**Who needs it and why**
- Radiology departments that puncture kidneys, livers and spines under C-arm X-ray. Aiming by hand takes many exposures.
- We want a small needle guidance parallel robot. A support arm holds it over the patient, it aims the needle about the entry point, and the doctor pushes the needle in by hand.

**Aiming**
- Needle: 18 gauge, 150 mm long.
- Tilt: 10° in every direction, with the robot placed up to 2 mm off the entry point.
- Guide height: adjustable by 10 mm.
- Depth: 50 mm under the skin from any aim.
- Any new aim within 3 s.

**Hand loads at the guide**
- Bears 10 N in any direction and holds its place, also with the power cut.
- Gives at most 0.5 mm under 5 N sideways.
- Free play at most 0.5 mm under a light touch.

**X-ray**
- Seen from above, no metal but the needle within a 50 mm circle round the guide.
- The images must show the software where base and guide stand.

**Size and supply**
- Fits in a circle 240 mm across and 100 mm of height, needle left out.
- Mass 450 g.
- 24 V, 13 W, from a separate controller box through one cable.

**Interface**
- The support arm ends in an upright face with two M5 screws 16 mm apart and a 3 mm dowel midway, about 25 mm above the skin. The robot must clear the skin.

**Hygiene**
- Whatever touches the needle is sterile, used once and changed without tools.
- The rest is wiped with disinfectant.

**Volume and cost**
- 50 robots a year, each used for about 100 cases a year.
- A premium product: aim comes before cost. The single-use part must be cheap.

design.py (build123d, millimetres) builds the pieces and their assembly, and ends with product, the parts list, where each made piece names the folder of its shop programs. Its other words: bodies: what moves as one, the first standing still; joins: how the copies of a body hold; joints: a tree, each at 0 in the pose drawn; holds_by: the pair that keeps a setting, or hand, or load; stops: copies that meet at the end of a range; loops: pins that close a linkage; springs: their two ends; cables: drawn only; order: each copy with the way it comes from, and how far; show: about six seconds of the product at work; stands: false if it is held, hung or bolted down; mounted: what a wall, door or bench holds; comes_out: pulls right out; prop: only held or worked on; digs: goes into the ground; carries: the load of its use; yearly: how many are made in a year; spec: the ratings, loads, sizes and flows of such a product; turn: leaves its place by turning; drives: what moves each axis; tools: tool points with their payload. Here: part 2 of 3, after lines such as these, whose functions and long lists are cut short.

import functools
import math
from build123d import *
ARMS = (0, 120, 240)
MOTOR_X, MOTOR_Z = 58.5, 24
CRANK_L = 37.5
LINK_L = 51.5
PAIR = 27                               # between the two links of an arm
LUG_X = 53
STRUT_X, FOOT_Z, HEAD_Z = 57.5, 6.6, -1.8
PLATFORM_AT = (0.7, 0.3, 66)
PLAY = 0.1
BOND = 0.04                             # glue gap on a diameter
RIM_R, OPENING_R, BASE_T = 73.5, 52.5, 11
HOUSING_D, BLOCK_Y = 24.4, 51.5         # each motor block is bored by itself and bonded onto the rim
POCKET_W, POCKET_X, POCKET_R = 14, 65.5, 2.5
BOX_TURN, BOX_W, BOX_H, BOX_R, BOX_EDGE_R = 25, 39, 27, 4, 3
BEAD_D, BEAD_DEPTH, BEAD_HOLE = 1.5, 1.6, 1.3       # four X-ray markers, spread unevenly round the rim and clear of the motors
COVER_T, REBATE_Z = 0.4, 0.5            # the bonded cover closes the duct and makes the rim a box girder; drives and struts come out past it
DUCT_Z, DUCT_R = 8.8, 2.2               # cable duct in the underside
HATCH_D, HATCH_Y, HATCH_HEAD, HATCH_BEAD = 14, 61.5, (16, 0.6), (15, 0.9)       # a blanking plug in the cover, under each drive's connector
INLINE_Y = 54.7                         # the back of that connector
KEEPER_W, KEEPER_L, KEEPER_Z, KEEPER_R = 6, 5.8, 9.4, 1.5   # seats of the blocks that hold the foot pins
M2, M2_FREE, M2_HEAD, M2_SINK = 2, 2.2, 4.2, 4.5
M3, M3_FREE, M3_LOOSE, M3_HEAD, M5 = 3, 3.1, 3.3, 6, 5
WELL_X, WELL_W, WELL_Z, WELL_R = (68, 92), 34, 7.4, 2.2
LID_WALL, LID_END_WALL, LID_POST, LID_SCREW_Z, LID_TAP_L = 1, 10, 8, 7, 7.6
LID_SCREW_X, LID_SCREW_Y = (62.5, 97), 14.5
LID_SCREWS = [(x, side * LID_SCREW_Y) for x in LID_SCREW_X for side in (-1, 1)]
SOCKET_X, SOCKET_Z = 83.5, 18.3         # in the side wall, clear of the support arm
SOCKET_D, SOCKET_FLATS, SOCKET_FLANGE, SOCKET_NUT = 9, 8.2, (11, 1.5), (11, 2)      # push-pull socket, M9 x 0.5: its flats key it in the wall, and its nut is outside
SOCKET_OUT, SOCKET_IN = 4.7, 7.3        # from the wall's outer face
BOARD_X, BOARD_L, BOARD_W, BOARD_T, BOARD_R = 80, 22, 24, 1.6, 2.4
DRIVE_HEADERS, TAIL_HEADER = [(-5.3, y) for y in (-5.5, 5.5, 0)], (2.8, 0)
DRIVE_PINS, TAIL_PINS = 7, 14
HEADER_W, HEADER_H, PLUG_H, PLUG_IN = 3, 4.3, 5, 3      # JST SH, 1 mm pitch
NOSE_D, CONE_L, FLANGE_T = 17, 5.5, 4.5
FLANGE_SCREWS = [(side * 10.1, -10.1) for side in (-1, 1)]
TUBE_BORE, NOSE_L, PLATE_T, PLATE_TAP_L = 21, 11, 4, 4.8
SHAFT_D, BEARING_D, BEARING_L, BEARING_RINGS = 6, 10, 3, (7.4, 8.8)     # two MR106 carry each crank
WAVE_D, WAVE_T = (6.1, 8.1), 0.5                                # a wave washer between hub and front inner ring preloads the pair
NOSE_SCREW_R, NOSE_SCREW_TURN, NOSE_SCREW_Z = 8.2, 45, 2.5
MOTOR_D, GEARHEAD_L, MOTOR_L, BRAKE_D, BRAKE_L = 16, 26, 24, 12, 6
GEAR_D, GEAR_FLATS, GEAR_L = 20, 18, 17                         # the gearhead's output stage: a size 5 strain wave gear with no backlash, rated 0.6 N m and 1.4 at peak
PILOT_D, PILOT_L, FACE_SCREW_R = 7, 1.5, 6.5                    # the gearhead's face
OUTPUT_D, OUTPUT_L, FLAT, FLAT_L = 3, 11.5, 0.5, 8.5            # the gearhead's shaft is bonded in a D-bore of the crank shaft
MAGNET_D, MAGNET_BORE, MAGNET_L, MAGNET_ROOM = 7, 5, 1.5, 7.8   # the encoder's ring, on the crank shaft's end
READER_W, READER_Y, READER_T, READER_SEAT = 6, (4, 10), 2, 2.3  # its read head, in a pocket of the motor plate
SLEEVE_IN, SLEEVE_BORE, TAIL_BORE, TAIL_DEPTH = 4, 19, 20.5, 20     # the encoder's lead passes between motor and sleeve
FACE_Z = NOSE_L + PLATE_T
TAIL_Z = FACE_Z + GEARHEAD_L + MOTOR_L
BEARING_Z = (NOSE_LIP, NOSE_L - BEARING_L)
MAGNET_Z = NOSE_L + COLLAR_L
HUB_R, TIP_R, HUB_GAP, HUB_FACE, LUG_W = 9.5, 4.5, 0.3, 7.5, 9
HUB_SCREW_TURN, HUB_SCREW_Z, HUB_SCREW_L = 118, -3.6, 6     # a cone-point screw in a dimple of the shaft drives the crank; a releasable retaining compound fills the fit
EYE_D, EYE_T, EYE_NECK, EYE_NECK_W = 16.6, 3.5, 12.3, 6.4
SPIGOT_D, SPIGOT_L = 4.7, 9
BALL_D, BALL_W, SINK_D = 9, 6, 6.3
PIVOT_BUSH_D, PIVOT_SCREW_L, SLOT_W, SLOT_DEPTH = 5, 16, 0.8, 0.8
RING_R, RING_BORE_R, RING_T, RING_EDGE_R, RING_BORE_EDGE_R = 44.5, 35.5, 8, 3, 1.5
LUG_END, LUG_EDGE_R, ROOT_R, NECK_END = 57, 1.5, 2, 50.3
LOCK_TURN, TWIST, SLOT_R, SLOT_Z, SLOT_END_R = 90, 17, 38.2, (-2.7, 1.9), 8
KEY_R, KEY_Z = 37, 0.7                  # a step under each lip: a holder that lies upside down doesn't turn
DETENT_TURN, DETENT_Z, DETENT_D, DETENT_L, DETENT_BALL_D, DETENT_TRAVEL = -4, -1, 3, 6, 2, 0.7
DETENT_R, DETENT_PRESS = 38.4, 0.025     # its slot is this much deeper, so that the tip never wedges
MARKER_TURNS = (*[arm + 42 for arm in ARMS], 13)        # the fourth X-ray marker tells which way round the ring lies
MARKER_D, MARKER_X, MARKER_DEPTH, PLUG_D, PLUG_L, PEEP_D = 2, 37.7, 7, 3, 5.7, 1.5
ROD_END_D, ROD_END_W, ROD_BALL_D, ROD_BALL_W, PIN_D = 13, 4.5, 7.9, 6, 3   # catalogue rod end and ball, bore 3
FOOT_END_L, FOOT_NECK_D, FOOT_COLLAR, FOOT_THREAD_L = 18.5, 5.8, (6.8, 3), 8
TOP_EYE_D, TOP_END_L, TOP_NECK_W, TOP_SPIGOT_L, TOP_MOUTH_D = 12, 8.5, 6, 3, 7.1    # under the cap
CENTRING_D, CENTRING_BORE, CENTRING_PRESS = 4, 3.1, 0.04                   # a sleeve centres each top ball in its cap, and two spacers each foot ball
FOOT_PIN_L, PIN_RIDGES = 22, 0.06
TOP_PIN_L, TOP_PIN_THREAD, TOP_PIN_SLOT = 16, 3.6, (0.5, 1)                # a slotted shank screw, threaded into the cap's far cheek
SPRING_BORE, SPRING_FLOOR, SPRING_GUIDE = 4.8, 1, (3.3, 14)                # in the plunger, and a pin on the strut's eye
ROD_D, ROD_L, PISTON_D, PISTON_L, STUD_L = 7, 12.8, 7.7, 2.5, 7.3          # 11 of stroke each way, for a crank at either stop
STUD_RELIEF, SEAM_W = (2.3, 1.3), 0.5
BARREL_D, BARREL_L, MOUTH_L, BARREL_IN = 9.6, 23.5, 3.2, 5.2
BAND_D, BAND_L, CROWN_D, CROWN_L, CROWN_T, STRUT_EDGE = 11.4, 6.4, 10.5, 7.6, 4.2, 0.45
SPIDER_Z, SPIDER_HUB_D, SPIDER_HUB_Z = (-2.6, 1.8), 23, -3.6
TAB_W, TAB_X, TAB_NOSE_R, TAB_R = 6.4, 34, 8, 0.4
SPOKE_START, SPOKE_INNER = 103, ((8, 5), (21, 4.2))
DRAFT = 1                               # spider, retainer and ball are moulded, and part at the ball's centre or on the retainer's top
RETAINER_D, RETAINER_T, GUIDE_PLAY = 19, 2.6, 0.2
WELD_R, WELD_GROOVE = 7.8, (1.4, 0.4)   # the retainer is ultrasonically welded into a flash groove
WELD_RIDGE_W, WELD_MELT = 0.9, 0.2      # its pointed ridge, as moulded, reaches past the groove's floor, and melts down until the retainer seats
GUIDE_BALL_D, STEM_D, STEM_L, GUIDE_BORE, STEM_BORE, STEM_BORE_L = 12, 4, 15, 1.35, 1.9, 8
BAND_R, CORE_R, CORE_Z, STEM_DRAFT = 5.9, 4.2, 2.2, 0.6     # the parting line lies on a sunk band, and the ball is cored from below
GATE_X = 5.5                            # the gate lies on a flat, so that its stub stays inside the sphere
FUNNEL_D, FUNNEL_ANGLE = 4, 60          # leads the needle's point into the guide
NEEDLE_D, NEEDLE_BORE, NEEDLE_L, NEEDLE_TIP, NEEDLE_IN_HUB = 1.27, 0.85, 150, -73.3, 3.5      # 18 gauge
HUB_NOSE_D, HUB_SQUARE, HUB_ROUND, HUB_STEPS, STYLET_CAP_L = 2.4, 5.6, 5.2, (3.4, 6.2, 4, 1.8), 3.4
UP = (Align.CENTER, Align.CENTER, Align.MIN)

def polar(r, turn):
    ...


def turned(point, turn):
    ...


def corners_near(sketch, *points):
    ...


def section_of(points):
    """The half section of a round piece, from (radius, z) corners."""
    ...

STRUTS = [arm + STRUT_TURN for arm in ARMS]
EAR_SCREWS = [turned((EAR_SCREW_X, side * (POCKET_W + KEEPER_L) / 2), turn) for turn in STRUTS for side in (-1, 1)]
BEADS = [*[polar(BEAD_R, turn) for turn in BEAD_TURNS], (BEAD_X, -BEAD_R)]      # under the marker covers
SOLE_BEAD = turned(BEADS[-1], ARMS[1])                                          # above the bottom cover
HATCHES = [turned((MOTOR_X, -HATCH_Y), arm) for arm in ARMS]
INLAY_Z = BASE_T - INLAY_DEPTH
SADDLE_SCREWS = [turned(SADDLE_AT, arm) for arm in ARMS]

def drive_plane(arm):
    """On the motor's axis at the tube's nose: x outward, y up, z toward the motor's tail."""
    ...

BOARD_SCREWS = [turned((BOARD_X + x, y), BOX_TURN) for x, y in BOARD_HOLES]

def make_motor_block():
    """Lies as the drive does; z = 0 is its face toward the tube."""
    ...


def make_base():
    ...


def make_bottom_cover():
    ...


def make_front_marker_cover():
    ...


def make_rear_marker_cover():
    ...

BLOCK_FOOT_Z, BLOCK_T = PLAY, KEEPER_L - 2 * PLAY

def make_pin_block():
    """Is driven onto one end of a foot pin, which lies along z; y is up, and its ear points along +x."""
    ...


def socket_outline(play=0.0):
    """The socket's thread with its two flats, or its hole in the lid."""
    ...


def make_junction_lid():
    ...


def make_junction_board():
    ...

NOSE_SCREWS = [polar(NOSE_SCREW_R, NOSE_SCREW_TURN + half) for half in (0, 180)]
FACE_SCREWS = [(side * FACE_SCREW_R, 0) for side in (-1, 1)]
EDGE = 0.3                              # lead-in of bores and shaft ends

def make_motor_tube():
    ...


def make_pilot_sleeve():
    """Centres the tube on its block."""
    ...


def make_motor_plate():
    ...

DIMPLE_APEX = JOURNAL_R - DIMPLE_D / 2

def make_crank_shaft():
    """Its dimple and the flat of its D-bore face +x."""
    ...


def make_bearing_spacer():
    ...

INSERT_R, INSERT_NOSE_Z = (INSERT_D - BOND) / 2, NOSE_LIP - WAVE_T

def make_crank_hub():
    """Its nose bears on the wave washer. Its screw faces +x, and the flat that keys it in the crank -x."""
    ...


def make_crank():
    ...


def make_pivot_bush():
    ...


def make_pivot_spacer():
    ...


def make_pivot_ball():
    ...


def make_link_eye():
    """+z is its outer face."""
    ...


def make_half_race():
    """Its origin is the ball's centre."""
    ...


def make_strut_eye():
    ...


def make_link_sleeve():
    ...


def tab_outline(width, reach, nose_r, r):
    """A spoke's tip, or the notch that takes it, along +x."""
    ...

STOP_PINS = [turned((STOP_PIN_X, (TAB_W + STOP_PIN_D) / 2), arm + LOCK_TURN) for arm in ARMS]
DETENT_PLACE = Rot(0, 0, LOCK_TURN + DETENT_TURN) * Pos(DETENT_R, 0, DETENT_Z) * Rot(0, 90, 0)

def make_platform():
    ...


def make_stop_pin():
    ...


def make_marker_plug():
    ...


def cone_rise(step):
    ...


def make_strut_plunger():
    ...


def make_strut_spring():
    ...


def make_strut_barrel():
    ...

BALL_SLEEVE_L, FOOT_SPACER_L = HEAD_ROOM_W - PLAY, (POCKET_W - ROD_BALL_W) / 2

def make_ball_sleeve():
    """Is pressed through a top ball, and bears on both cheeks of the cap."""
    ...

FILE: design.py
def make_foot_spacer():
    with BuildPart() as spacer:
        Cylinder(CENTRING_D / 2, FOOT_SPACER_L, align=UP)
        Hole(CENTRING_BORE / 2)
    return spacer.part


HEAD_L = BAND_L + CROWN_L
HEAD_PROFILE = [(BAND_D / 2 - STRUT_EDGE, 0), (BAND_D / 2, 2 * STRUT_EDGE), (BAND_D / 2, BAND_L - STRUT_EDGE), (BAND_D / 2 - STRUT_EDGE, BAND_L), (CROWN_D / 2 - EDGE, BAND_L),
                (CROWN_D / 2 - EDGE, BAND_L + SEAM_W), (CROWN_D / 2, BAND_L + SEAM_W), (CROWN_D / 2, HEAD_L - 2 * STRUT_EDGE), (CROWN_D / 2 - 2 * STRUT_EDGE, HEAD_L)]


def make_strut_head():
    seat, bore = (BARREL_D + BOND) / 2, (PISTON_D + PLAY) / 2
    with BuildPart() as head:
        revolve(section_of([(seat, 0), *HEAD_PROFILE, (SPIGOT_D / 2, HEAD_L), (SPIGOT_D / 2, HEAD_L - CROWN_T), (bore, HEAD_L - CROWN_T), (bore, BARREL_IN), (seat, BARREL_IN)]))
    return head.part


def drafted(height, angle=DRAFT):
    return height * math.tan(math.radians(angle))


def weld_section(root, tip):
    """The groove that takes the retainer's ridge."""
    return section_of([(WELD_R - root / 2, 0), (WELD_R - tip / 2, -WELD_GROOVE[1]), (WELD_R + tip / 2, -WELD_GROOVE[1]), (WELD_R + root / 2, 0)])


def make_holder_spider():
    hub = SPIDER_HUB_D / 2
    with BuildSketch() as spoke:
        with BuildLine():
            TangentArc(polar(hub, SPOKE_START), (TAB_X + 0.5, TAB_W / 2), tangent=polar(1, SPOKE_START - 90))
            Line((TAB_X + 0.5, TAB_W / 2), (TAB_X - 0.5, -TAB_W / 2))
            ThreePointArc((TAB_X - 0.5, -TAB_W / 2), SPOKE_INNER[1], SPOKE_INNER[0])
            Polyline(SPOKE_INNER[0], (0, 0), polar(hub, SPOKE_START))
        make_face()
    with BuildSketch() as tip:
        add(tab_outline(TAB_W, SLOT_R, TAB_NOSE_R, TAB_R))
        Polygon((0, -TAB_W), (TAB_X - 1, -TAB_W), (TAB_X + 1, TAB_W), (0, TAB_W), align=None, mode=Mode.SUBTRACT)
    with BuildSketch() as plan:
        Circle(hub)
        for arm in ARMS:
            add([spoke.sketch, tip.sketch], rotation=arm + LOCK_TURN)
        fillet(corners_near(plan, *[turned((hub - 1.3, SPOKE_INNER[0][1]), arm + LOCK_TURN) for arm in ARMS]), ROOT_R + PLAY)
    with BuildPart() as spider:
        extrude(plan.sketch, SPIDER_Z[1], taper=DRAFT)
        extrude(plan.sketch, SPIDER_Z[0], taper=DRAFT)
        with BuildSketch(Plane.XY.offset(KEY_Z - PLAY)):       # each tip is stepped like its slot
            Circle(RING_R)
            Circle(KEY_R - EDGE, mode=Mode.SUBTRACT)
        extrude(amount=RING_T, mode=Mode.SUBTRACT)
        revolve(section_of([(0, SPIDER_Z[0]), (0, SPIDER_HUB_Z), (hub - 1 - drafted(SPIDER_Z[0] - SPIDER_HUB_Z), SPIDER_HUB_Z), (hub - 1, SPIDER_Z[0])]))
        revolve(section_of([(0, 0), (RETAINER_D / 2, 0), (RETAINER_D / 2 + drafted(SPIDER_Z[1]), SPIDER_Z[1]), (0, SPIDER_Z[1])]), mode=Mode.SUBTRACT)
        revolve(weld_section(WELD_GROOVE[0], WELD_GROOVE[0] - PLAY), mode=Mode.SUBTRACT)
        Sphere((GUIDE_BALL_D + GUIDE_PLAY) / 2, mode=Mode.SUBTRACT)
    return spider.part


def make_ball_retainer():
    r = (RETAINER_D - PLAY) / 2
    with BuildPart() as retainer:
        revolve(section_of([(0, 0), (r - EDGE, 0), (r + drafted(EDGE), EDGE), (r + drafted(RETAINER_T), RETAINER_T), (0, RETAINER_T)]))
        revolve(section_of([(WELD_R - WELD_RIDGE_W / 2, 0), (WELD_R, -WELD_GROOVE[1] - WELD_MELT), (WELD_R + WELD_RIDGE_W / 2, 0)]))
        Sphere((GUIDE_BALL_D + GUIDE_PLAY) / 2, mode=Mode.SUBTRACT)
    return retainer.part


FUNNEL_SLOPE = math.tan(math.radians(FUNNEL_ANGLE / 2))
FUNNEL_APEX = (math.sqrt(GUIDE_BALL_D ** 2 - FUNNEL_D ** 2) - FUNNEL_D / FUNNEL_SLOPE) / 2


def make_needle_ball():
    r, stem, relief_z = GUIDE_BALL_D / 2, STEM_D / 2, STEM_BORE_L - STEM_L
    root = stem + drafted(STEM_L + CORE_Z, STEM_DRAFT)
    with BuildSketch(Plane.XZ) as core:
        Polygon((0, -r), (CORE_R, -r), (CORE_R - drafted(r + CORE_Z), CORE_Z), (0, CORE_Z), align=None)
        fillet(corners_near(core, (CORE_R, CORE_Z)), (CORE_R - root) / 2)
    with BuildPart() as ball:
        Sphere(r)
        revolve(section_of([(0, -r), (BAND_R - drafted(r), -r), (BAND_R, 0), (BAND_R - drafted(r), r), (0, r)]), mode=Mode.INTERSECT)
        with BuildSketch(Plane.XZ):
            Polygon((GATE_X, 0), (GATE_X - drafted(r), -r), (r, -r), (r, r), (GATE_X - drafted(r), r), align=None)
        extrude(amount=r, both=True, mode=Mode.SUBTRACT)
        revolve(core.sketch, mode=Mode.SUBTRACT)
        revolve(section_of([(0, -STEM_L), (stem, -STEM_L), (root, CORE_Z), (0, CORE_Z)]))
        Hole(GUIDE_BORE / 2)
        revolve(section_of([(0, FUNNEL_APEX), (GUIDE_BALL_D * FUNNEL_SLOPE, FUNNEL_APEX + GUIDE_BALL_D), (0, FUNNEL_APEX + GUIDE_BALL_D)]), mode=Mode.SUBTRACT)
        # the stem is relieved behind the guide bore
        revolve(section_of([(0, -STEM_L), (STEM_BORE / 2, -STEM_L), (STEM_BORE / 2 - drafted(STEM_BORE_L, STEM_DRAFT), relief_z), (0, relief_z)]), mode=Mode.SUBTRACT)
    return ball.part


# ---- Bought parts

def make_gearmotor():
    """Strain wave gear, planetary input stage and coreless motor; z = 0 is the gearhead's face."""
    r, end = MOTOR_D / 2, GEARHEAD_L + MOTOR_L
    with BuildPart() as case:
        revolve(section_of([(OUTPUT_D / 2 + 0.02, -PILOT_L), (PILOT_D / 2, -PILOT_L), (PILOT_D / 2, 0), (r, 0), (r, GEARHEAD_L - 1), (r - 0.5, GEARHEAD_L - 1),
                            (r - 0.5, GEARHEAD_L), (r, GEARHEAD_L), (r, end), (0, end), (0, 6), (OUTPUT_D / 2 + 0.02, 6)]))
        with BuildSketch():
            Circle(GEAR_D / 2)
            Rectangle(GEAR_D, GEAR_FLATS, mode=Mode.INTERSECT)
            Circle(PILOT_D / 2, mode=Mode.SUBTRACT)
        extrude(amount=GEAR_L)
        with Locations(*FACE_SCREWS):
            Cylinder(M2 / 2, 3, align=UP, mode=Mode.SUBTRACT)
    return case.part


def make_gearmotor_shaft():
    with BuildPart() as shaft:
        with Locations((0, 0, -OUTPUT_L)):
            Cylinder(OUTPUT_D / 2 - 0.005, OUTPUT_L + 6, align=UP)
            with Locations((OUTPUT_D / 2 - FLAT, 0)):
                Box(OUTPUT_D, OUTPUT_D, FLAT_L, align=(Align.MIN, Align.CENTER, Align.MIN), mode=Mode.SUBTRACT)
    return shaft.part


def make_brake():
    with BuildPart() as brake:
        Cylinder(BRAKE_D / 2, BRAKE_L, align=UP)
        chamfer(brake.edges().sort_by(Axis.Z)[-1], 0.5)
    return brake.part


def make_encoder():
    """The read head; it lies along +y from the axis."""
    with BuildPart() as head:
        with Locations((0, READER_Y[0], 0)):
            Box(READER_W, READER_Y[1] - READER_Y[0], READER_T, align=(Align.CENTER, Align.MIN, Align.MIN))
    return head.part


def make_ring(outside, bore, length):
    with BuildPart() as ring:
        Cylinder(outside / 2, length, align=UP)
        Hole(bore / 2)
    return ring.part


def make_detent_body():
    """z = 0 is the mouth, from which the ball stands out toward -z."""
    with BuildPart() as body:
        Cylinder((DETENT_D + DETENT_PRESS) / 2, DETENT_L, align=UP)
        chamfer(body.edges().sort_by(Axis.Z)[-1], EDGE)
        Cylinder(DETENT_BALL_D / 2, DETENT_L - 1, align=UP, mode=Mode.SUBTRACT)
    return body.part


def make_foot_rod_end():
    collar_d, collar_l = FOOT_COLLAR
    with BuildPart() as end:
        Sphere(ROD_END_D / 2)
        Box(2 * ROD_END_D, ROD_END_W, 2 * ROD_END_D, mode=Mode.INTERSECT)
        with Locations((0, 0, FOOT_END_L)):
            Cylinder(FOOT_NECK_D / 2, FOOT_END_L - ROD_END_D / 2 + 0.8, align=(Align.CENTER, Align.CENTER, Align.MAX))
            Cylinder(collar_d / 2, collar_l, align=(Align.CENTER, Align.CENTER, Align.MAX))
            with Locations((0, 0, -collar_l)):
                Cone(FOOT_NECK_D / 2, collar_d / 2, cone_rise((collar_d - FOOT_NECK_D) / 2), align=(Align.CENTER, Align.CENTER, Align.MAX))
            Hole(M3 / 2, FOOT_THREAD_L)
        Sphere(ROD_BALL_D / 2 + 0.02, mode=Mode.SUBTRACT)
    return end.part


def make_rod_end_ball(bore):
    with BuildPart() as ball:
        Sphere(ROD_BALL_D / 2)
        Box(2 * ROD_BALL_D, 2 * ROD_BALL_D, ROD_BALL_W, mode=Mode.INTERSECT)
        Hole(bore / 2)
    return ball.part


def make_countersunk_screw(d, length, head, slotted=False):
    cone = (head - d) / 2
    with BuildPart() as screw:
        revolve(section_of([(0, 0), (0, -length), (d / 2 - 0.2, -length), (d / 2, 0.2 - length), (d / 2, -cone), (head / 2, 0)]))
        if slotted:
            Box(2 * head, SLOT_W, 2 * SLOT_DEPTH, mode=Mode.SUBTRACT)
        else:
            with BuildSketch():
                RegularPolygon(0.33 * d, 6, major_radius=False)
            extrude(amount=-0.44 * d, mode=Mode.SUBTRACT)
    return screw.part


def make_cap_screw(d, length):
    head, key = {M2: (3.8, 1.5), M3: (5.5, 2.5)}[d]
    with BuildPart() as screw:
        revolve(section_of([(0, d), (0, -length), (0.38 * d, -length), (d / 2, 0.12 * d - length), (d / 2, 0), (head / 2, 0), (head / 2, 0.9 * d), (head / 2 - 0.08 * d, d)]))
        with BuildSketch(Plane.XY.offset(d)):
            RegularPolygon(key / 2, 6, major_radius=False)
        extrude(amount=-0.55 * d, mode=Mode.SUBTRACT)
    return screw.part


def make_cone_point_screw(d, length):
    tip = d / 8
    with BuildPart() as screw:
        revolve(section_of([(0, 0), (0, -length), (tip, -length), (d / 2, d / 2 - tip - length), (d / 2, 0)]))
        with BuildSketch():
            RegularPolygon(d / 4, 6, major_radius=False)
        extrude(amount=-length / 3, mode=Mode.SUBTRACT)
    return screw.part


def make_top_pin():
    """Its slot is at z = 0, and its thread at the far end."""
    shank, run_out = (PIN_D - BOND) / 2, TOP_PIN_L - TOP_PIN_THREAD
    with BuildPart() as pin:
        revolve(section_of([(0, 0), (shank - EDGE / 2, 0), (shank, EDGE / 2), (shank, run_out), (M3 / 2, run_out), (M3 / 2, TOP_PIN_L - EDGE), (M3 / 2 - EDGE, TOP_PIN_L), (0, TOP_PIN_L)]))
        Box(PIN_D, *TOP_PIN_SLOT, align=UP, mode=Mode.SUBTRACT)
    return pin.part


def make_hatch_plug():
    """z = 0 is the cover's underside."""
    (head_d, head_t), (bead_d, bead_t), r = HATCH_HEAD, HATCH_BEAD, HATCH_D / 2
    with BuildPart() as plug:
        revolve(section_of([(0, -head_t), (head_d / 2 - head_t, -head_t), (head_d / 2, -PLAY), (head_d / 2, 0), (r, 0), (r, COVER_T), (bead_d / 2, COVER_T),
                            (r - EDGE, COVER_T + bead_t), (r - 1, COVER_T + bead_t), (r - 1, COVER_T), (0, COVER_T)]))
    return plug.part


def make_pin(d, length):
    with BuildPart() as pin:
        Cylinder(d / 2, length, align=UP)
        chamfer(pin.edges().filter_by(GeomType.CIRCLE), d / 10)
    return pin.part


def make_bead(d):
    with BuildPart() as bead:
        Sphere(d / 2)
    return bead.part

def make_panel_socket():
    """For mounting from behind the panel; z = 0 is the wall's outer face."""
    flange_d, flange_t = SOCKET_FLANGE
    back, cups = -LID_WALL - flange_t, 1.5 - SOCKET_IN
    with BuildPart() as socket:
        revolve(section_of([(0, -SOCKET_IN), (3, -SOCKET_IN), (3, cups), (4, cups), (4, back), (flange_d / 2, back), (flange_d / 2, -LID_WALL), (0, -LID_WALL)]))
        extrude(Pos(0, 0, -LID_WALL) * socket_outline(), LID_WALL + SOCKET_OUT)
        revolve(section_of([(0, SOCKET_OUT), (3.5, SOCKET_OUT), (3.5, back), (2.8, back), (2.8, 1.2), (0, 1.2)]), mode=Mode.SUBTRACT)
        with Locations((0, 3.5, SOCKET_OUT)):     # keyway
            Box(1, 1, 8, mode=Mode.SUBTRACT)
    return socket.part


def make_socket_nut():
    across, thickness = SOCKET_NUT
    with BuildPart() as nut:
        with BuildSketch():
            RegularPolygon(across / 2, 6, major_radius=False, rotation=30)
            Circle(SOCKET_D / 2, mode=Mode.SUBTRACT)
        extrude(amount=thickness)
    return nut.part


def make_header(pins):
    with BuildPart() as header:
        Box(pins + 2, HEADER_W, HEADER_H, align=UP)
        with Locations((0, 0, HEADER_H - PLUG_IN)):
            Box(pins + 1, HEADER_W - 1, PLUG_IN, align=UP, mode=Mode.SUBTRACT)
    return header.part


def make_plug(pins):
    with BuildPart() as plug:
        Box(pins + 1, HEADER_W - 1, PLUG_IN, align=UP)
        with Locations((0, 0, PLUG_IN)):
            Box(pins + 2, HEADER_W - 0.2, PLUG_H - PLUG_IN, align=UP)
    return plug.part


def make_needle():
    with BuildPart() as needle:
        Cylinder(NEEDLE_D / 2, NEEDLE_L, align=UP)
        Hole(NEEDLE_BORE / 2)
        split(bisect_by=Plane(origin=(0, -NEEDLE_D / 2, 0), z_dir=(0, -2, 1)))
    return needle.part


def make_needle_hub():
    cone, grip, waist, rim = HUB_STEPS
    with BuildPart() as hub:
        Cone(HUB_NOSE_D / 2, 1.7, cone, align=UP)
        for z, high in ((cone, grip), (cone + grip + waist, rim)):
            with BuildSketch(Plane.XY.offset(z)):
                RectangleRounded(HUB_SQUARE, HUB_SQUARE, 1.5, rotation=25)
            extrude(amount=high)
        with Locations((0, 0, cone + grip)):
            Cylinder(HUB_ROUND / 2, waist, align=UP)
        Hole(NEEDLE_D / 2)
        with Locations((0, 0, sum(HUB_STEPS) - 7.5)):       # female Luer taper, 6 per cent
            Cone(1.92, 2.145, 7.5, align=UP, mode=Mode.SUBTRACT)
    return hub.part


def make_stylet():
    """z = 0 is the top of the needle's hub."""
    wire = NEEDLE_L - NEEDLE_IN_HUB + sum(HUB_STEPS) - 1.5
    with BuildPart() as stylet:
        with BuildSketch(Plane.XY.offset(0.8)):
            RectangleRounded(HUB_SQUARE, HUB_SQUARE, 1.5, rotation=25)
        extrude(amount=STYLET_CAP_L - 0.8)
        fillet(stylet.faces().sort_by(Axis.Z)[-1].edges(), 0.6)
        revolve(section_of([(0, 1), (0, -wire), (NEEDLE_BORE / 2 - 0.02, -wire), (NEEDLE_BORE / 2 - 0.02, -5), (1.995, -5), (2.145, 0), (2.145, 1)]))
    return stylet.part


# ---- The pose: where each crank, link and strut stands for a place of the platform

def crank_angle(arm, at=PLATFORM_AT):
    x, y, z = turned(at, -arm)
    dx, dz = x + LUG_X - MOTOR_X, z - MOTOR_Z
    span = math.hypot(dx, dz)
    return math.degrees(math.atan2(dz, dx) - math.acos((span ** 2 + CRANK_L ** 2 - LINK_L ** 2 + y ** 2) / (2 * span * CRANK_L)))


def spot(place, *point):
    return (place * Pos(*point)).position


def way(place, *direction):
    return spot(place, *direction) - place.position


def aimed(origin, target, across):
    """z runs from origin to target, and y as nearly along across as it can."""
    along = (target - origin).normalized()
    return Location(Plane(origin=origin, x_dir=across.cross(along), z_dir=along))


FLIP = Rot(180, 0, 0)
TO_X = Rot(0, 90, 0)
BASE = Pos(0, 0, -NEEDLE_TIP - PLATFORM_AT[2])      # the support arm holds the base just clear of the skin, which the needle's tip touches
DRIVES = [BASE * Location(drive_plane(arm)) for arm in ARMS]
CRANKS = [drive * Rot(0, 0, crank_angle(arm)) for drive, arm in zip(DRIVES, ARMS)]
SHAFTS = [crank * Rot(0, 0, HUB_SCREW_TURN) for crank in CRANKS]
PLATFORM = BASE * Pos(*PLATFORM_AT)
TIPS = [crank * Pos(CRANK_L, 0) for crank in CRANKS]
LUGS = [PLATFORM * Rot(0, 0, arm) * Pos(LUG_X, 0) * Rot(90, 0, 0) for arm in ARMS]
PIVOTS = [place * side for place in TIPS + LUGS for side in (Location(), FLIP)]     # six on the cranks, then six on the platform; z points outward
BALLS = [spot(pivot, 0, 0, PAIR / 2) for pivot in PIVOTS]
LINKS = [aimed(BALLS[k], BALLS[k + 6], way(PIVOTS[k], 0, 0, 1)) for k in range(6)]
ALONG_Z = Location(Plane(origin=(0, 0, 0), x_dir=(0, 0, 1), z_dir=(0, 1, 0)))
EYES = [link * end * ALONG_Z for end in (Location(), Pos(0, 0, LINK_L) * Rot(0, 180, 0)) for link in LINKS]
FOOT_PINS = [BASE * Rot(0, 0, turn) * Pos(STRUT_X, 0, FOOT_Z) * Rot(90, 0, 0) for turn in STRUTS]
TOP_PINS = [PLATFORM * Rot(0, 0, turn) * Pos(STRUT_X, 0, HEAD_Z) * Rot(90, 0, 0) for turn in STRUTS]
FEET = [aimed(foot.position, top.position, way(foot, 0, 0, 1)) for foot, top in zip(FOOT_PINS, TOP_PINS)]
STRUT_SPAN = (TOP_PINS[0].position - FOOT_PINS[0].position).length
TOP_EYES = [foot * Pos(0, 0, STRUT_SPAN) * Rot(0, 180, 0) * ALONG_Z for foot in FEET]
HEADS = [foot * Pos(0, 0, STRUT_SPAN - TOP_END_L - HEAD_L) for foot in FEET]
BARREL_Z = STRUT_SPAN - TOP_END_L - HEAD_L + BARREL_IN - BARREL_L
STRUT_RANGE = [FOOT_END_L + ROD_L + PISTON_L - (STRUT_SPAN - TOP_END_L - CROWN_T), FOOT_END_L + ROD_L - BARREL_Z - MOUTH_L]
SPRING_Z = FOOT_END_L + SPRING_FLOOR
SPRING_L = STRUT_SPAN - TOP_END_L - TOP_SPIGOT_L - SPRING_Z
FRAMES = [BASE * Rot(0, 0, arm) for arm in ARMS]
INLINES = [frame * Pos(MOTOR_X, -INLINE_Y, DUCT_Z - HEADER_W / 2) * Rot(90, 0, 0) for frame in FRAMES]      # on the duct's roof, facing the window
COVER = BASE * Pos(0, 0, REBATE_Z - COVER_T - BOND)
BOX = BASE * Rot(0, 0, BOX_TURN)
BOARD = BOX * Pos(BOARD_X, 0, WELL_Z)
HEADERS = [BOARD * Pos(*p, BOARD_T) for p in DRIVE_HEADERS]
TAIL = BOARD * Pos(*TAIL_HEADER, BOARD_T) * Rot(0, 0, 90)
PANEL = BOX * Pos(SOCKET_X, BOX_W / 2, SOCKET_Z) * Rot(-90, 0, 0)
MARKERS = [PLATFORM * Rot(0, 0, turn) * TO_X for turn in MARKER_TURNS]
DETENT = PLATFORM * DETENT_PLACE
NOSE_X, NOSE_Y = polar(SLOT_R - TAB_NOSE_R, -DETENT_TURN)
DETENT_BALL_Z = NOSE_X + math.sqrt((TAB_NOSE_R - drafted(-DETENT_Z) + DETENT_BALL_D / 2) ** 2 - NOSE_Y ** 2) - DETENT_R      # it bears on the spoke's tip
HUB_Z = NEEDLE_TIP + NEEDLE_L - NEEDLE_IN_HUB

if __name__ == "__main__":
    motor_block, tube, pilot, plate, shaft, crank = make_motor_block(), make_motor_tube(), make_pilot_sleeve(), make_motor_plate(), make_crank_shaft(), make_crank()
    motor, output, brake, encoder, magnet = make_gearmotor(), make_gearmotor_shaft(), make_brake(), make_encoder(), make_ring(MAGNET_D, MAGNET_BORE, MAGNET_L)
    inner_ring, outer_ring = make_ring(BEARING_RINGS[0], SHAFT_D, BEARING_L), make_ring(BEARING_D, BEARING_RINGS[1], BEARING_L)
    pivot_bush, spacer, eye, race, sleeve = make_pivot_bush(), make_pivot_spacer(), make_link_eye(), make_half_race(), make_link_sleeve()
    ball, pivot_screw = make_pivot_ball(), make_countersunk_screw(M3, PIVOT_SCREW_L, SINK_D - 2 * PLAY, slotted=True)
    plunger, barrel, head, block = make_strut_plunger(), make_strut_barrel(), make_strut_head(), make_pin_block()
    foot_end, top_eye, foot_ball, top_ball = make_foot_rod_end(), make_strut_eye(), make_rod_end_ball(PIN_D), make_rod_end_ball(CENTRING_D)
    foot_spacer, ball_sleeve, stop_pin = make_foot_spacer(), make_ball_sleeve(), make_stop_pin()
    foot_pin, top_pin, strut_spring, hatch_plug = make_pin(PIN_D + PIN_RIDGES, FOOT_PIN_L), make_top_pin(), make_strut_spring(), make_hatch_plug()
    crank_hub, bearing_spacer, wave_washer = make_crank_hub(), make_bearing_spacer(), make_ring(WAVE_D[1], WAVE_D[0], WAVE_T)
    sunk_screw, hub_screw, lid_screw = make_countersunk_screw(M2, 6, M2_SINK), make_cone_point_screw(M3, HUB_SCREW_L), make_cap_screw(M3, 10)
    board_screw, saddle_screw, flange_screw, nose_screw = (make_cap_screw(M2, length) for length in (6, 8, 10, 12))
    bead, marker, plug = make_bead(BEAD_D), make_bead(MARKER_D), make_marker_plug()
    header, drive_plug = make_header(DRIVE_PINS), make_plug(DRIVE_PINS)
    assembly = Compound(children=[
        BASE * make_base(),  # Base-1
        COVER * make_bottom_cover(),  # Bottom cover-1
        *[COVER * Pos(*p) * hatch_plug for p in HATCHES],  # Hatch plug
        *[place * header for place in INLINES],  # Lead socket
        *[place * Pos(0, 0, HEADER_H - PLUG_IN) * drive_plug for place in INLINES],  # Motor plug
        *[drive * Pos(0, 0, BLOCK_Y) * motor_block for drive in DRIVES],  # Motor block
        BASE * Pos(0, 0, INLAY_Z) * make_front_marker_cover(),  # Front marker cover-1
        BASE * Pos(0, 0, INLAY_Z) * make_rear_marker_cover(),  # Rear marker cover-1
        *[BASE * Pos(*p, INLAY_Z - BEAD_DEPTH / 2) * bead for p in BEADS],  # Base marker
        BASE * Pos(*SOLE_BEAD, REBATE_Z + BEAD_DEPTH / 2) * bead,  # Base marker-4
        BOX * Pos(0, 0, BASE_T) * make_junction_lid(),  # Junction lid-1
        *[BOX * Pos(*p, LID_SCREW_Z) * FLIP * lid_screw for p in LID_SCREWS],  # Lid screw
        PANEL * make_panel_socket(),  # Panel socket-1
        PANEL * make_socket_nut(),  # Socket nut-1
        BOARD * make_junction_board(),  # Junction board-1
        *[BASE * Pos(*p, WELL_Z + BOARD_T) * board_screw for p in BOARD_SCREWS],  # Board screw
        *[place * header for place in HEADERS],  # Drive header
        *[place * Pos(0, 0, HEADER_H - PLUG_IN) * drive_plug for place in HEADERS],  # Drive plug
        TAIL * make_header(TAIL_PINS),  # Tail header-1
        TAIL * Pos(0, 0, HEADER_H - PLUG_IN) * make_plug(TAIL_PINS),  # Tail plug-1
        *[drive * tube for drive in DRIVES],  # Motor tube
        *[drive * Pos(0, 0, BLOCK_Y - SLEEVE_IN) * pilot for drive in DRIVES],  # Pilot sleeve
        *[drive * Pos(*p, BLOCK_Y - FLANGE_T) * FLIP * flange_screw for drive in DRIVES for p in FLANGE_SCREWS],  # Flange screw
        *[drive * Pos(0, 0, NOSE_L) * plate for drive in DRIVES],  # Motor plate
        *[drive * Pos(*p, NOSE_SCREW_Z) * FLIP * nose_screw for drive in DRIVES for p in NOSE_SCREWS],  # Nose screw
        *[drive * Pos(*p, NOSE_L + PLAY) * FLIP * sunk_screw for drive in DRIVES for p in FACE_SCREWS],  # Gearhead screw
        *[drive * Pos(0, 0, FACE_Z) * motor for drive in DRIVES],  # Gearmotor
        *[drive * Pos(0, 0, TAIL_Z) * brake for drive in DRIVES],  # Brake
        *[place * Pos(0, 0, FACE_Z) * output for place in SHAFTS],  # Gearmotor shaft
        *[drive * Pos(0, 0, NOSE_L + READER_SEAT - READER_T) * encoder for drive in DRIVES],  # Encoder
        *[place * Pos(0, 0, MAGNET_Z) * magnet for place in SHAFTS],  # Encoder ring
        *[drive * Pos(0, 0, z) * outer_ring for drive in DRIVES for z in BEARING_Z],  # Bearing outer ring
        *[place * Pos(0, 0, z) * inner_ring for place in SHAFTS for z in BEARING_Z],  # Bearing inner ring
        *[drive * Pos(0, 0, BEARING_Z[0] + BEARING_L) * bearing_spacer for drive in DRIVES],  # Bearing spacer
        *[place * Pos(0, 0, INSERT_NOSE_Z) * wave_washer for place in SHAFTS],  # Wave washer
        *[BASE * Pos(*p, DUCT_Z) * FLIP * saddle_screw for p in SADDLE_SCREWS],  # Saddle screw
        *[place * shaft for place in SHAFTS],  # Crank shaft
        *[place * crank for place in CRANKS],  # Crank
        *[place * crank_hub for place in SHAFTS],  # Crank hub
        *[place * Pos(DIMPLE_APEX + M3 / 8 + HUB_SCREW_L, 0, HUB_SCREW_Z) * TO_X * hub_screw for place in SHAFTS],  # Hub screw
        *[place * pivot_bush for place in TIPS + LUGS],  # Pivot bush
        *[pivot * Pos(0, 0, LUG_W / 2) * spacer for pivot in PIVOTS],  # Pivot spacer
        *[pivot * Pos(0, 0, PAIR / 2) * ball for pivot in PIVOTS],  # Pivot ball
        *[pivot * Pos(0, 0, (PAIR + BALL_W) / 2 - PLAY) * Rot(0, 0, 90 if k > 5 else -65) * pivot_screw for k, pivot in enumerate(PIVOTS)],  # Pivot screw
        *[place * eye for place in EYES],  # Link eye
        *[place * FLIP * race for place in EYES],  # Half race
        *[link * Pos(0, 0, EYE_NECK) * sleeve for link in LINKS],  # Link sleeve
        PLATFORM * make_platform(),  # Platform-1
        *[place * Pos(0, 0, MARKER_X) * marker for place in MARKERS],  # Platform marker
        *[place * Pos(0, 0, MARKER_X + MARKER_D / 2) * plug for place in MARKERS],  # Marker plug
        *[PLATFORM * Pos(*p, -RING_T / 2) * stop_pin for p in STOP_PINS],  # Stop pin
        DETENT * make_detent_body(),  # Detent body-1
        DETENT * Pos(0, 0, DETENT_BALL_Z) * make_bead(DETENT_BALL_D),  # Detent ball-1
        *[pin * Pos(0, 0, -FOOT_PIN_L / 2) * foot_pin for pin in FOOT_PINS],  # Foot pin
        *[pin * Pos(0, 0, side * (POCKET_W + KEEPER_L) / 2) * block for pin in FOOT_PINS for side in (1, -1)],  # Pin block
        *[BASE * Pos(*p, BLOCK_FOOT_Z + PLAY) * FLIP * sunk_screw for p in EAR_SCREWS],  # Block screw
        *[pin * foot_ball for pin in FOOT_PINS],  # Foot ball
        *[pin * side * Pos(0, 0, ROD_BALL_W / 2) * foot_spacer for pin in FOOT_PINS for side in (Location(), FLIP)],  # Foot spacer
        *[foot * foot_end for foot in FEET],  # Foot rod end
        *[foot * Pos(0, 0, FOOT_END_L) * plunger for foot in FEET],  # Strut plunger
        *[foot * Pos(0, 0, SPRING_Z) * strut_spring for foot in FEET],  # Strut spring
        *[foot * Pos(0, 0, BARREL_Z) * barrel for foot in FEET],  # Strut barrel
        *[place * head for place in HEADS],  # Strut head
        *[place * top_eye for place in TOP_EYES],  # Strut eye
        *[pin * top_ball for pin in TOP_PINS],  # Top ball
        *[pin * ball_sleeve for pin in TOP_PINS],  # Ball sleeve
        *[pin * Pos(0, 0, -TOP_PIN_L / 2) * top_pin for pin in TOP_PINS],  # Top pin
        PLATFORM * make_holder_spider(),  # Holder spider-1
        PLATFORM * make_ball_retainer(),  # Ball retainer-1
        PLATFORM * make_needle_ball(),  # Needle ball-1
        PLATFORM * Pos(0, 0, NEEDLE_TIP) * make_needle(),  # Needle-1
        PLATFORM * Pos(0, 0, HUB_Z) * make_needle_hub(),  # Needle hub-1
        PLATFORM * Pos(0, 0, HUB_Z + sum(HUB_STEPS)) * make_stylet(),  # Stylet-1
    ])

# ---- The product

POLYMER = "PPSU"        # cream, tan, grey and amber; X-rays pass it, and it bears disinfectants
FILLED = "PPS-GF40"     # platform, which the links twist: natural glass-filled plate, three times as stiff
CREAM, AMBER, TAN, GREY = "#f1efd9 plastic", "#9a5410 plastic", "#e6d3a0 plastic", "#4a4a4e plastic"
CREAM_PAINT = "#f1efd9 paint"
TITANIUM, ALLOY, PLATE, SHEET = "titanium grade 2", "aluminium 7075-T6", "aluminium 6061-T6", "aluminium 5052-H32"
GEARMOTOR = ("servo gearmotor 400:1, coreless 16 mm 24 V 3 W, planetary input stage 4:1, zero-backlash strain wave output stage size 5, 100:1, "
             "lost motion 4 arcmin, spring-applied brake 24 V 1 W 2 mN m")
ENCODER = "absolute magnetic encoder kit, off-axis: ring magnet 7 x 5 x 1.5 and read head, 14 bit PWM, 5 V"
BEARING = "sealed ball bearing MR106-2RS, 6 x 10 x 3, stainless"
BALL_PLUNGER = "press-fit ball plunger 3 x 6, stainless, ball 2, travel 0.7, 4.5 to 7.5 N"
INLINE = "keyed in-line connector pair, wire to wire, 7 pins at 1 mm, 1 A"
FOOT_END = "plastic rod end, bore 3, female M3"
NEEDLE = "puncture needle 18 G x 150 with stylet"
THREE, FOUR, SIX = (1, 2, 3), range(1, 5), range(1, 7)
Z, DOWN = [0, 0, 1], [0, 0, -1]


def made(name, material=POLYMER, finish=CREAM, **more):
    return {name: {"folder": name.lower().replace(" ", "_"), "material": material, "finish": finish, **more}}


def thread(male, d, pitch, start, end):
    return {"male": male, "d": d, "pitch": pitch, "from": list(start), "to": list(end)}


def copies(name, *numbers):
    return [f"{name}-{n}" for n in numbers]


def each(k, *names):
    return [f"{name}-{k}" for name in names]


def pair(k):
    return 2 * k - 1, 2 * k


def put(names, direction=None, travel=None, **more):
    return {"put": names, **({"from": list(direction), "travel": travel} if direction else {}), **more}


def pivot_parts(k):
    return [f"Pivot bush-{k}"] + [f"{name}-{n}" for name in ("Pivot spacer", "Pivot ball", "Pivot screw") for n in pair(k)]


def bearing(n):
    return each(n, "Bearing inner ring", "Bearing outer ring")


def drive_steps(k):
    """Each bearing is pressed in by its outer ring alone; shaft and crank then slide home by hand."""
    nose, side = way(DRIVES[k - 1], *DOWN), way(SHAFTS[k - 1], 1, 0, 0)
    front, rear = pair(k)
    return [{"group": f"shaft {k}", "steps": [put(each(k, "Crank shaft")), put(each(k, "Encoder ring"), -nose, 4)]},
            {"group": f"motor {k}", "steps": [
                put(each(k, "Gearmotor", "Gearmotor shaft", "Brake")), put(each(k, "Motor plate"), nose, 15), put(copies("Gearhead screw", *pair(k)), nose, 10),
                put(each(k, "Encoder"), nose, 12), put([f"@shaft {k}"], nose, 12)]},
            {"group": f"drive {k}", "steps": [
                put(each(k, "Motor tube")), put(bearing(front), -nose, 55), put(each(k, "Bearing spacer"), -nose, 55), put(bearing(rear), -nose, 50),
                put([f"@motor {k}"], -nose, 60), put(copies("Nose screw", *pair(k)), nose, 16)]},
            {"group": f"arm {k}", "steps": [put(each(k, "Crank")), put(each(k, "Crank hub"), -nose, 12), put(each(k, "Pivot bush"), nose, 12)]},
            put(each(k, "Pilot sleeve"), nose, 14), put([f"@drive {k}"], nose, 26), put(copies("Flange screw", *pair(k)), nose, 70), put(each(k, "Saddle screw"), DOWN, 18),
            put(each(k, "Lead socket"), DOWN, 12), put(each(k, "Motor plug"), -nose, 4),
            put(each(k, "Wave washer"), nose, 8), put([f"@arm {k}"], nose, 14), put(each(k, "Hub screw"), side, 10)]


def strut_steps(k):
    """The top ball goes on edge through its eye's loading slot, is turned, and takes its sleeve."""
    up, across, eye = way(FEET[k - 1], *Z), way(FOOT_PINS[k - 1], *Z), TOP_EYES[k - 1]
    return [{"group": f"strut eye {k}", "steps": [
                put(each(k, "Strut eye")), put(each(k, "Top ball"), way(eye, *DOWN), 10, turn={"at": list(eye.position), "axis": list(way(eye, 0, 1, 0)), "angle": 90}),
                put(each(k, "Ball sleeve"), across, 10)]},
            {"group": f"strut {k}", "steps": [
                put(each(k, "Strut barrel")), put(each(k, "Strut plunger"), up, 32), put(each(k, "Foot rod end", "Foot ball"), -up, 10), put(each(k, "Strut spring"), up, 25),
                put(each(k, "Strut head"), up, 12), put([f"@strut eye {k}"], up, 20), put(each(k, "Foot pin"), across, 16),
                *[put(each(n, name), side, 10) for n, side in zip(pair(k), (across, -across)) for name in ("Foot spacer", "Pin block")]]},
            put([f"@strut {k}"], DOWN, 75), put(copies("Block screw", *pair(k)), DOWN, 10)]


def eye_steps(n):
    """Ball and half race go in from the eye's inner face."""
    inward = way(EYES[n - 1], *DOWN)
    return [{"group": f"link eye {n}", "steps": [put(each(n, "Link eye")), put(each(n, "Pivot ball"), inward, 8), put(each(n, "Half race"), inward, 6)]}]


def link_steps(k):
    along, out = way(LINKS[k - 1], *Z), way(PIVOTS[k - 1], *Z)
    return [*eye_steps(k), *eye_steps(k + 6),
            {"group": f"link {k}", "steps": [put([f"Link sleeve-{k}"]), put([f"@link eye {k}"], -along, 12), put([f"@link eye {k + 6}"], along, 12)]},
            put(copies("Pivot spacer", k, k + 6), out, 8), put([f"@link {k}"], out, 8), put(copies("Pivot screw", k, k + 6), out, 18)]


def aim(x, y, z=PLATFORM_AT[2], seconds=0.9):
    at, tip = (PLATFORM_AT[0] + x, PLATFORM_AT[1] + y, z), NEEDLE_TIP + PLATFORM_AT[2] - z
    cranks = {f"crank {k}": round(crank_angle(arm, at) - crank_angle(arm), 1) for k, arm in zip(THREE, ARMS)}
    tilt, lean = (round(math.degrees(math.atan(shift / tip)), 1) for shift in (y, -x))
    return {"move": {**cranks, "needle ball.tilt": tilt, "needle ball.lean": lean, "insertion": round(-NEEDLE_TIP - math.hypot(x, y, tip), 1)}, "seconds": seconds}


def on_base(place, point, direction):
    return ["base", list(spot(place, *point)), list(way(place, *direction))]


# Each drive's motor lead and encoder lead end in one plug under its block. From there two leads run on, one above the other, to the board.
LEAD_D, LEAD_Z, LEAD_R, LEAD_RISE_X, PLUG_TOP = 1.2, 2.4, 3.8, 64.2, HEADER_H - PLUG_IN + PLUG_H
SIGNAL_D, SIGNAL_Z, SIGNAL_R, SIGNAL_APART = 0.9, 3.8, 8.65, 1.4
LEAD_PINS, SIGNAL_PINS = 1.5, -2        # across the in-line connector


def round_boss(side, r, *turns):
    """In the duct, round the boss of one of the lid's screws."""
    return [(BOX * Pos(LID_SCREW_X[0], side * LID_SCREW_Y), *polar(r, side * turn), side * (turn + 90)) for turn in turns]


def round_strut(frame, apart):
    """Round the island of a strut's pocket."""
    return [(frame, 47.5 + apart, -53.5 - apart, 225), (frame, 36, -60 - apart, 210), (frame, 22, -66.2 - apart, 180)]


RUNS = [        # frame, x, y and heading along the duct
    [(FRAMES[0], 62, -38, 80), (FRAMES[0], 65, -15, 90), *round_boss(-1, 6.5, 150, 180, 215)],
    [*round_strut(FRAMES[1], 1.4), (FRAMES[1], 15.8, -64.2, 120), *round_boss(1, 5.6, 135, 180, 215)],
    [*round_strut(FRAMES[2], 1.4), (FRAMES[2], 0, -63.5, 175), *[(FRAMES[2], *polar(63.5, turn), turn - 90) for turn in (-100, -110)],
     (FRAMES[1], 64, 0, -90), (FRAMES[1], 64.5, -15, -95), (FRAMES[1], 55, -42, -120), *round_strut(FRAMES[1], 0), (FRAMES[1], 17, -63.4, 120),
     *round_boss(1, 7.2, 140, 180), (BOX, 58, 3.5, -50)],
]


def trunk(k, z, pins, apart):
    """From the in-line socket along the duct at the height z, up into the junction box and over to the board's plug."""
    rise_x, (plug_x, y) = LEAD_RISE_X - apart, DRIVE_HEADERS[k]
    top, arch = WELL_Z + BOARD_T + PLUG_TOP + 1, (BOARD_X + plug_x - rise_x + apart) / 2
    bend = LEAD_R + 0.8 - apart
    turn_back = [on_base(INLINES[k], (pins - bend, apart - 2.5, -bend), (-1, -0.4, 0))] if k else []
    return [on_base(INLINES[k], (pins, 0, 0), DOWN), *turn_back, *[on_base(frame, (x, y, z), (*polar(1, heading), 0)) for frame, x, y, heading in RUNS[k]],
            on_base(BOX, (rise_x, y, LEAD_Z + 1.5 * LEAD_R), Z), on_base(BOX, (rise_x, y, top), Z),
            on_base(BOX, (rise_x + arch, y, top + arch), (1, 0, 0)), on_base(HEADERS[k], (apart, 0, PLUG_TOP + 1), DOWN), on_base(HEADERS[k], (apart, 0, PLUG_TOP), DOWN)]


def motor_lead(k):
    """Leaves the motor's tail along the axis, under the brake, and so within the motor's own diameter."""
    exit_y, down = -(MOTOR_D + BRAKE_D) / 4, (0, -1, 0)
    return [on_base(DRIVES[k], (0, exit_y, TAIL_Z), Z), on_base(DRIVES[k], (0, exit_y - LEAD_R, TAIL_Z + LEAD_R), down),
            on_base(INLINES[k], (LEAD_PINS, 0, PLUG_TOP + 2), DOWN), on_base(INLINES[k], (LEAD_PINS, 0, PLUG_TOP), DOWN)]


def encoder_lead(k):
    """Through the plate's notch and along the gear's upper flat, then half a turn round the motor, to which it is taped."""
    over, behind = (GEAR_FLATS + SIGNAL_D) / 2 + PLAY, FACE_Z + GEAR_L
    start, end, down = behind + LEAD_R, TAIL_Z - 2 * LEAD_R, (0, -1, 0)
    rise = (end - start) / (math.pi * SIGNAL_R)
    helix = [on_base(DRIVES[k], (*polar(SIGNAL_R, 90 + turn), start + (end - start) * turn / 180), (*polar(1, 180 + turn), rise)) for turn in range(20, 180, 20)]
    return [on_base(DRIVES[k], (0, over, NOSE_L + READER_SEAT), Z), on_base(DRIVES[k], (0, over, behind), Z), *helix, on_base(DRIVES[k], (0, -SIGNAL_R, end + LEAD_R + 1), Z),
            on_base(DRIVES[k], (0, -SIGNAL_R - LEAD_R, TAIL_Z + 1), down), on_base(INLINES[k], (SIGNAL_PINS, 0, PLUG_TOP), DOWN)]


# The tail is five twisted leads of 32 AWG wire, 45 to 60 long. They lie side by side in a loop under the lid, so that the lid tips open far enough to unplug them.
TAIL_D, TAIL_LEADS = 1, ((3, -5.5), (2, -3), (3, -0.5), (3, 2.5), (3, 5.5))     # cores of each, and its place along the plug
LOOP_R, LOOP_X, LOOP_PITCH, LOOP_Y, LOOP_Z, CUP_R = 3, 86, 1.2, -10.6, (13, 24), 2

def tail_lead(k):
    """Up from the plug, over to the lid's near side, down, back above the board and up to its solder cups."""
    (low, high), x = LOOP_Z, LOOP_X + k * LOOP_PITCH
    foot, drop = Vector(BOARD_X + TAIL_HEADER[0], TAIL_LEADS[k][1], high - LOOP_R), Vector(x, LOOP_Y, high - LOOP_R)
    over, up = (drop - foot).normalized(), Vector(0, 0, LOOP_R)
    crown = [foot + up + over * LOOP_R, drop + up - over * LOOP_R] if k else [(foot + drop) / 2 + up]
    return [on_base(TAIL, (TAIL_LEADS[k][1], 0, PLUG_TOP), Z), on_base(BOX, foot, Z), *[on_base(BOX, p, over) for p in crown], on_base(BOX, drop, DOWN),
            on_base(BOX, (x, LOOP_Y, low + LOOP_R), DOWN), on_base(BOX, (x, LOOP_Y + LOOP_R, low), (0, 1, 0)), on_base(BOX, (x, LOOP_R, SOCKET_Z), (0, 1, 0)),
            on_base(PANEL, (*polar(CUP_R, 160 - 40 * k), -SOCKET_IN), Z)]


product = {
    "name": "Needle guidance parallel robot",
    "yearly": 50,
    "pieces": {
        **made("Base"), **made("Bottom cover", SHEET, "aluminium"), **made("Motor block"),
        **made("Front marker cover"), **made("Rear marker cover", finish=TAN), **made("Junction lid", PLATE, CREAM_PAINT), **made("Pin block"),
        **made("Junction board", "FR4", "green plastic"),
        **made("Motor tube"), **made("Pilot sleeve"), **made("Motor plate", ALLOY, "aluminium"),
        **made("Crank shaft", TITANIUM, "titanium"), **made("Bearing spacer", ALLOY, "aluminium"), **made("Crank", PLATE, "aluminium"), **made("Crank hub", ALLOY, "aluminium"),      # the cranks are anodised
        **made("Pivot bush", TITANIUM, "titanium"), **made("Pivot spacer", ALLOY, "nickel"),
        **made("Pivot ball", ALLOY, "nickel"),      # its electroless nickel carries PTFE, and runs dry with a friction of 0.15 or less
        **made("Link eye", finish=AMBER), **made("Half race", finish=AMBER), **made("Link sleeve"),
        **made("Platform", FILLED), **made("Strut spring", "stainless steel 304", "stainless steel"), **made("Marker plug", finish=TAN), **made("Stop pin"),
        **made("Strut plunger", "acetal (POM)", GREY, threads=[thread(True, M3, 0.5, (0, 0, -STUD_L), (0, 0, -STUD_RELIEF[1]))]),
        **made("Strut barrel"), **made("Strut head"), **made("Strut eye", finish=GREY), **made("Ball sleeve", TITANIUM, "titanium"), **made("Foot spacer", TITANIUM, "titanium"),
        # The holder is packed sterile and used once. Each robot uses about 100 a year, so 5,000 or more are moulded a year.
        **made("Holder spider", "PC", "clear"), **made("Ball retainer", "PC", "clear"), **made("Needle ball", "PC", "clear"),
        "Gearmotor": {"bought": GEARMOTOR, "finish": "stainless steel", "grams": 50, "threads": [thread(False, M2, 0.4, (*p, 0), (*p, 3)) for p in FACE_SCREWS]},
        "Gearmotor shaft": {"bought": GEARMOTOR, "finish": "steel", "grams": 0.9},
        "Brake": {"bought": GEARMOTOR, "finish": "blackened steel", "grams": 5},
        "Encoder": {"bought": ENCODER, "finish": "black plastic", "grams": 0.2}, "Encoder ring": {"bought": ENCODER, "finish": "nickel", "grams": 0.2},
        "Bearing inner ring": {"bought": BEARING, "material": "stainless steel 420", "finish": "stainless steel", "grams": 0.3},
        "Bearing outer ring": {"bought": BEARING, "material": "stainless steel 420", "finish": "stainless steel", "grams": 0.5},
        "Foot rod end": {"bought": FOOT_END, "material": "PA6-GF30", "finish": GREY, "grams": 1,
                         "threads": [thread(False, M3, 0.5, (0, 0, FOOT_END_L), (0, 0, FOOT_END_L - FOOT_THREAD_L))]},
        "Foot ball": {"bought": FOOT_END, "material": "acetal (POM)", "finish": TAN, "grams": 0.3},
        "Top ball": {"bought": "plastic spherical ball for rod ends, bore 4, 7.9 x 6", "material": "acetal (POM)", "finish": TAN, "grams": 0.3},
        "Pivot screw": {"bought": "slotted countersunk screw ISO 2009 M3x16, titanium", "material": TITANIUM, "finish": "titanium", "grams": 0.6,
                        "threads": [thread(True, M3, 0.5, (0, 0, -2), (0, 0, -PIVOT_SCREW_L))]},
        "Gearhead screw": {"bought": "ISO10642 M2x6"}, "Block screw": {"bought": "ISO10642 M2x6", "finish": "stainless steel"},
        "Lid screw": {"bought": "ISO4762 M3x10"}, "Saddle screw": {"bought": "ISO4762 M2x8"}, "Nose screw": {"bought": "ISO4762 M2x12"},
        "Flange screw": {"bought": "ISO4762 M2x10", "finish": "stainless steel"}, "Board screw": {"bought": "ISO4762 M2x6"},
        "Hub screw": {"bought": "cone-point set screw ISO 4027 M3x6, stainless", "material": "stainless steel 304", "finish": "blackened steel", "grams": 0.2,
                      "threads": [thread(True, M3, 0.5, (0, 0, 0), (0, 0, 3 * M3 / 8 - HUB_SCREW_L))]},
        "Wave washer": {"bought": "wave spring washer 6.1 x 8.1 x 0.12, three waves, free height 0.75", "material": "stainless spring steel 301", "finish": "stainless steel", "grams": 0.02},
        "Hatch plug": {"bought": "blanking plug for a 14 mm hole in thin sheet, silicone", "material": "silicone", "finish": "white plastic", "grams": 0.25},
        "Detent body": {"bought": BALL_PLUNGER, "material": "stainless steel 303", "finish": "stainless steel", "grams": 0.2},
        "Detent ball": {"bought": BALL_PLUNGER, "material": "stainless steel 420", "finish": "blackened steel", "grams": 0.03},
        "Foot pin": {"bought": "grooved pin ISO 8740, 3 x 22, stainless", "material": "stainless steel 303", "finish": "blackened steel", "grams": 1.2},
        "Top pin": {"bought": "slotted headless screw with shank ISO 2342 M3x16, stainless", "material": "stainless steel 303", "finish": "blackened steel", "grams": 0.8,
                    "threads": [thread(True, M3, 0.5, (0, 0, TOP_PIN_L - TOP_PIN_THREAD), (0, 0, TOP_PIN_L))]},
        "Base marker": {"bought": "BALL 1.5"}, "Platform marker": {"bought": "BALL 2"},
        "Panel socket": {"bought": "high-density push-pull panel socket, size 0, 14 pins, 24 V 1 A, M9 x 0.5 with flats 8.2, back-panel mounting", "finish": "chrome", "grams": 4,
                         "threads": [thread(True, SOCKET_D, 0.5, (0, 0, -LID_WALL), (0, 0, SOCKET_OUT))]},
        "Socket nut": {"bought": "thin panel nut M9 x 0.5, 11 across flats", "material": "brass C360", "finish": "chrome", "grams": 0.7,
                       "threads": [thread(False, SOCKET_D, 0.5, (0, 0, 0), (0, 0, SOCKET_NUT[1]))]},
        **{name: {"bought": f"JST SH connector pair, {pins} pins, 1 A", "finish": "white plastic", "grams": 0.2}
           for name, pins in (("Drive header", DRIVE_PINS), ("Drive plug", DRIVE_PINS), ("Tail header", TAIL_PINS), ("Tail plug", TAIL_PINS))},
        **{name: {"bought": INLINE, "finish": "white plastic", "grams": 0.2} for name in ("Lead socket", "Motor plug")},
        "Needle": {"bought": NEEDLE, "finish": "stainless steel", "grams": 0.8, "prop": True},
        "Needle hub": {"bought": NEEDLE, "finish": "#f6dcda plastic", "grams": 0.3, "prop": True},
        "Stylet": {"bought": NEEDLE, "finish": "#f6dcda plastic", "grams": 0.7, "prop": True},      # a steel wire under a plastic cap
    },
    "bodies": {
        "base": ["Base-1"],
        **{f"crank {k}": each(k, "Crank", "Crank shaft", "Gearmotor shaft", "Crank hub", "Hub screw", "Wave washer", "Encoder ring") + copies("Bearing inner ring", *pair(k))
           + pivot_parts(k) for k in THREE},
        **{f"link {k}": [f"Link sleeve-{k}", *copies("Link eye", k, k + 6), *copies("Half race", k, k + 6)] for k in SIX},
        "platform": ["Platform-1", "Holder spider-1", "Ball retainer-1", "Detent body-1", "Detent ball-1", *copies("Platform marker", *FOUR), *copies("Marker plug", *FOUR),
                     *[c for k in THREE for c in pivot_parts(k + 3) + each(k, "Stop pin", "Top pin", "Top ball", "Ball sleeve")]],
        **{f"strut rod {k}": each(k, "Foot rod end", "Strut plunger", "Strut spring") for k in THREE},
        **{f"strut barrel {k}": each(k, "Strut barrel", "Strut head", "Strut eye") for k in THREE},
        "needle ball": ["Needle ball-1"],
        "needle": ["Needle-1", "Needle hub-1", "Stylet-1"],
    },
    # Screws in metal are locked by a dry nylon patch, which leaves the plastic round them unharmed. Lid, socket, tube flanges, pin blocks and the heads of the nose, saddle and lid screws are bedded in silicone sealant
    "joins": [
        ["Front marker cover-1", "Base-1", "glue"], ["Rear marker cover-1", "Base-1", "glue"], ["Bottom cover-1", "Base-1", "glue"], ["Ball retainer-1", "Holder spider-1", "weld"],
        ["Tail header-1", "Junction board-1", "solder"], ["Detent body-1", "Platform-1", "press"], *[[f"Marker plug-{k}", "Platform-1", "glue"] for k in FOUR],
        ["Holder spider-1", "Detent ball-1", "snap"],       # a twist lock: the plunger's ball gives way to a spoke's tip
        *[[f"Link eye-{n}", f"Link sleeve-{k}", "glue"] for k in SIX for n in (k, k + 6)],
        *[[*each(n, "Half race", "Link eye"), "glue"] for k in SIX for n in (k, k + 6)],
        *[join for k in THREE for n in pair(k) for join in (
            [f"Pin block-{n}", f"Foot pin-{k}", "press"], [f"Bearing outer ring-{n}", f"Motor tube-{k}", "press"], [f"Bearing inner ring-{n}", f"Crank shaft-{k}", "glue"])],
        *[join for k in THREE for join in (
            [f"Motor block-{k}", "Base-1", "glue"], [*each(k, "Pilot sleeve", "Motor block"), "glue"], [f"Drive header-{k}", "Junction board-1", "solder"],
            [*each(k, "Encoder", "Motor plate"), "glue"], [*each(k, "Encoder ring", "Crank shaft"), "glue"],
            [*each(k, "Gearmotor shaft", "Crank shaft"), "glue"], [*each(k, "Crank hub", "Crank"), "glue"], [*each(k, "Crank hub", "Crank shaft"), "glue"],
            [f"Lead socket-{k}", "Base-1", "glue"], [f"Hatch plug-{k}", "Bottom cover-1", "snap"],
            [*each(k, "Pivot bush", "Crank"), "glue"], [f"Pivot bush-{k + 3}", "Platform-1", "glue"],
            [f"Stop pin-{k}", "Platform-1", "glue"],
            [*each(k, "Foot ball", "Foot pin"), "press"], [*each(k, "Top ball", "Ball sleeve"), "press"],
            [*each(k, "Strut head", "Strut barrel"), "glue"], [*each(k, "Strut eye", "Strut head"), "glue"])],
    ],
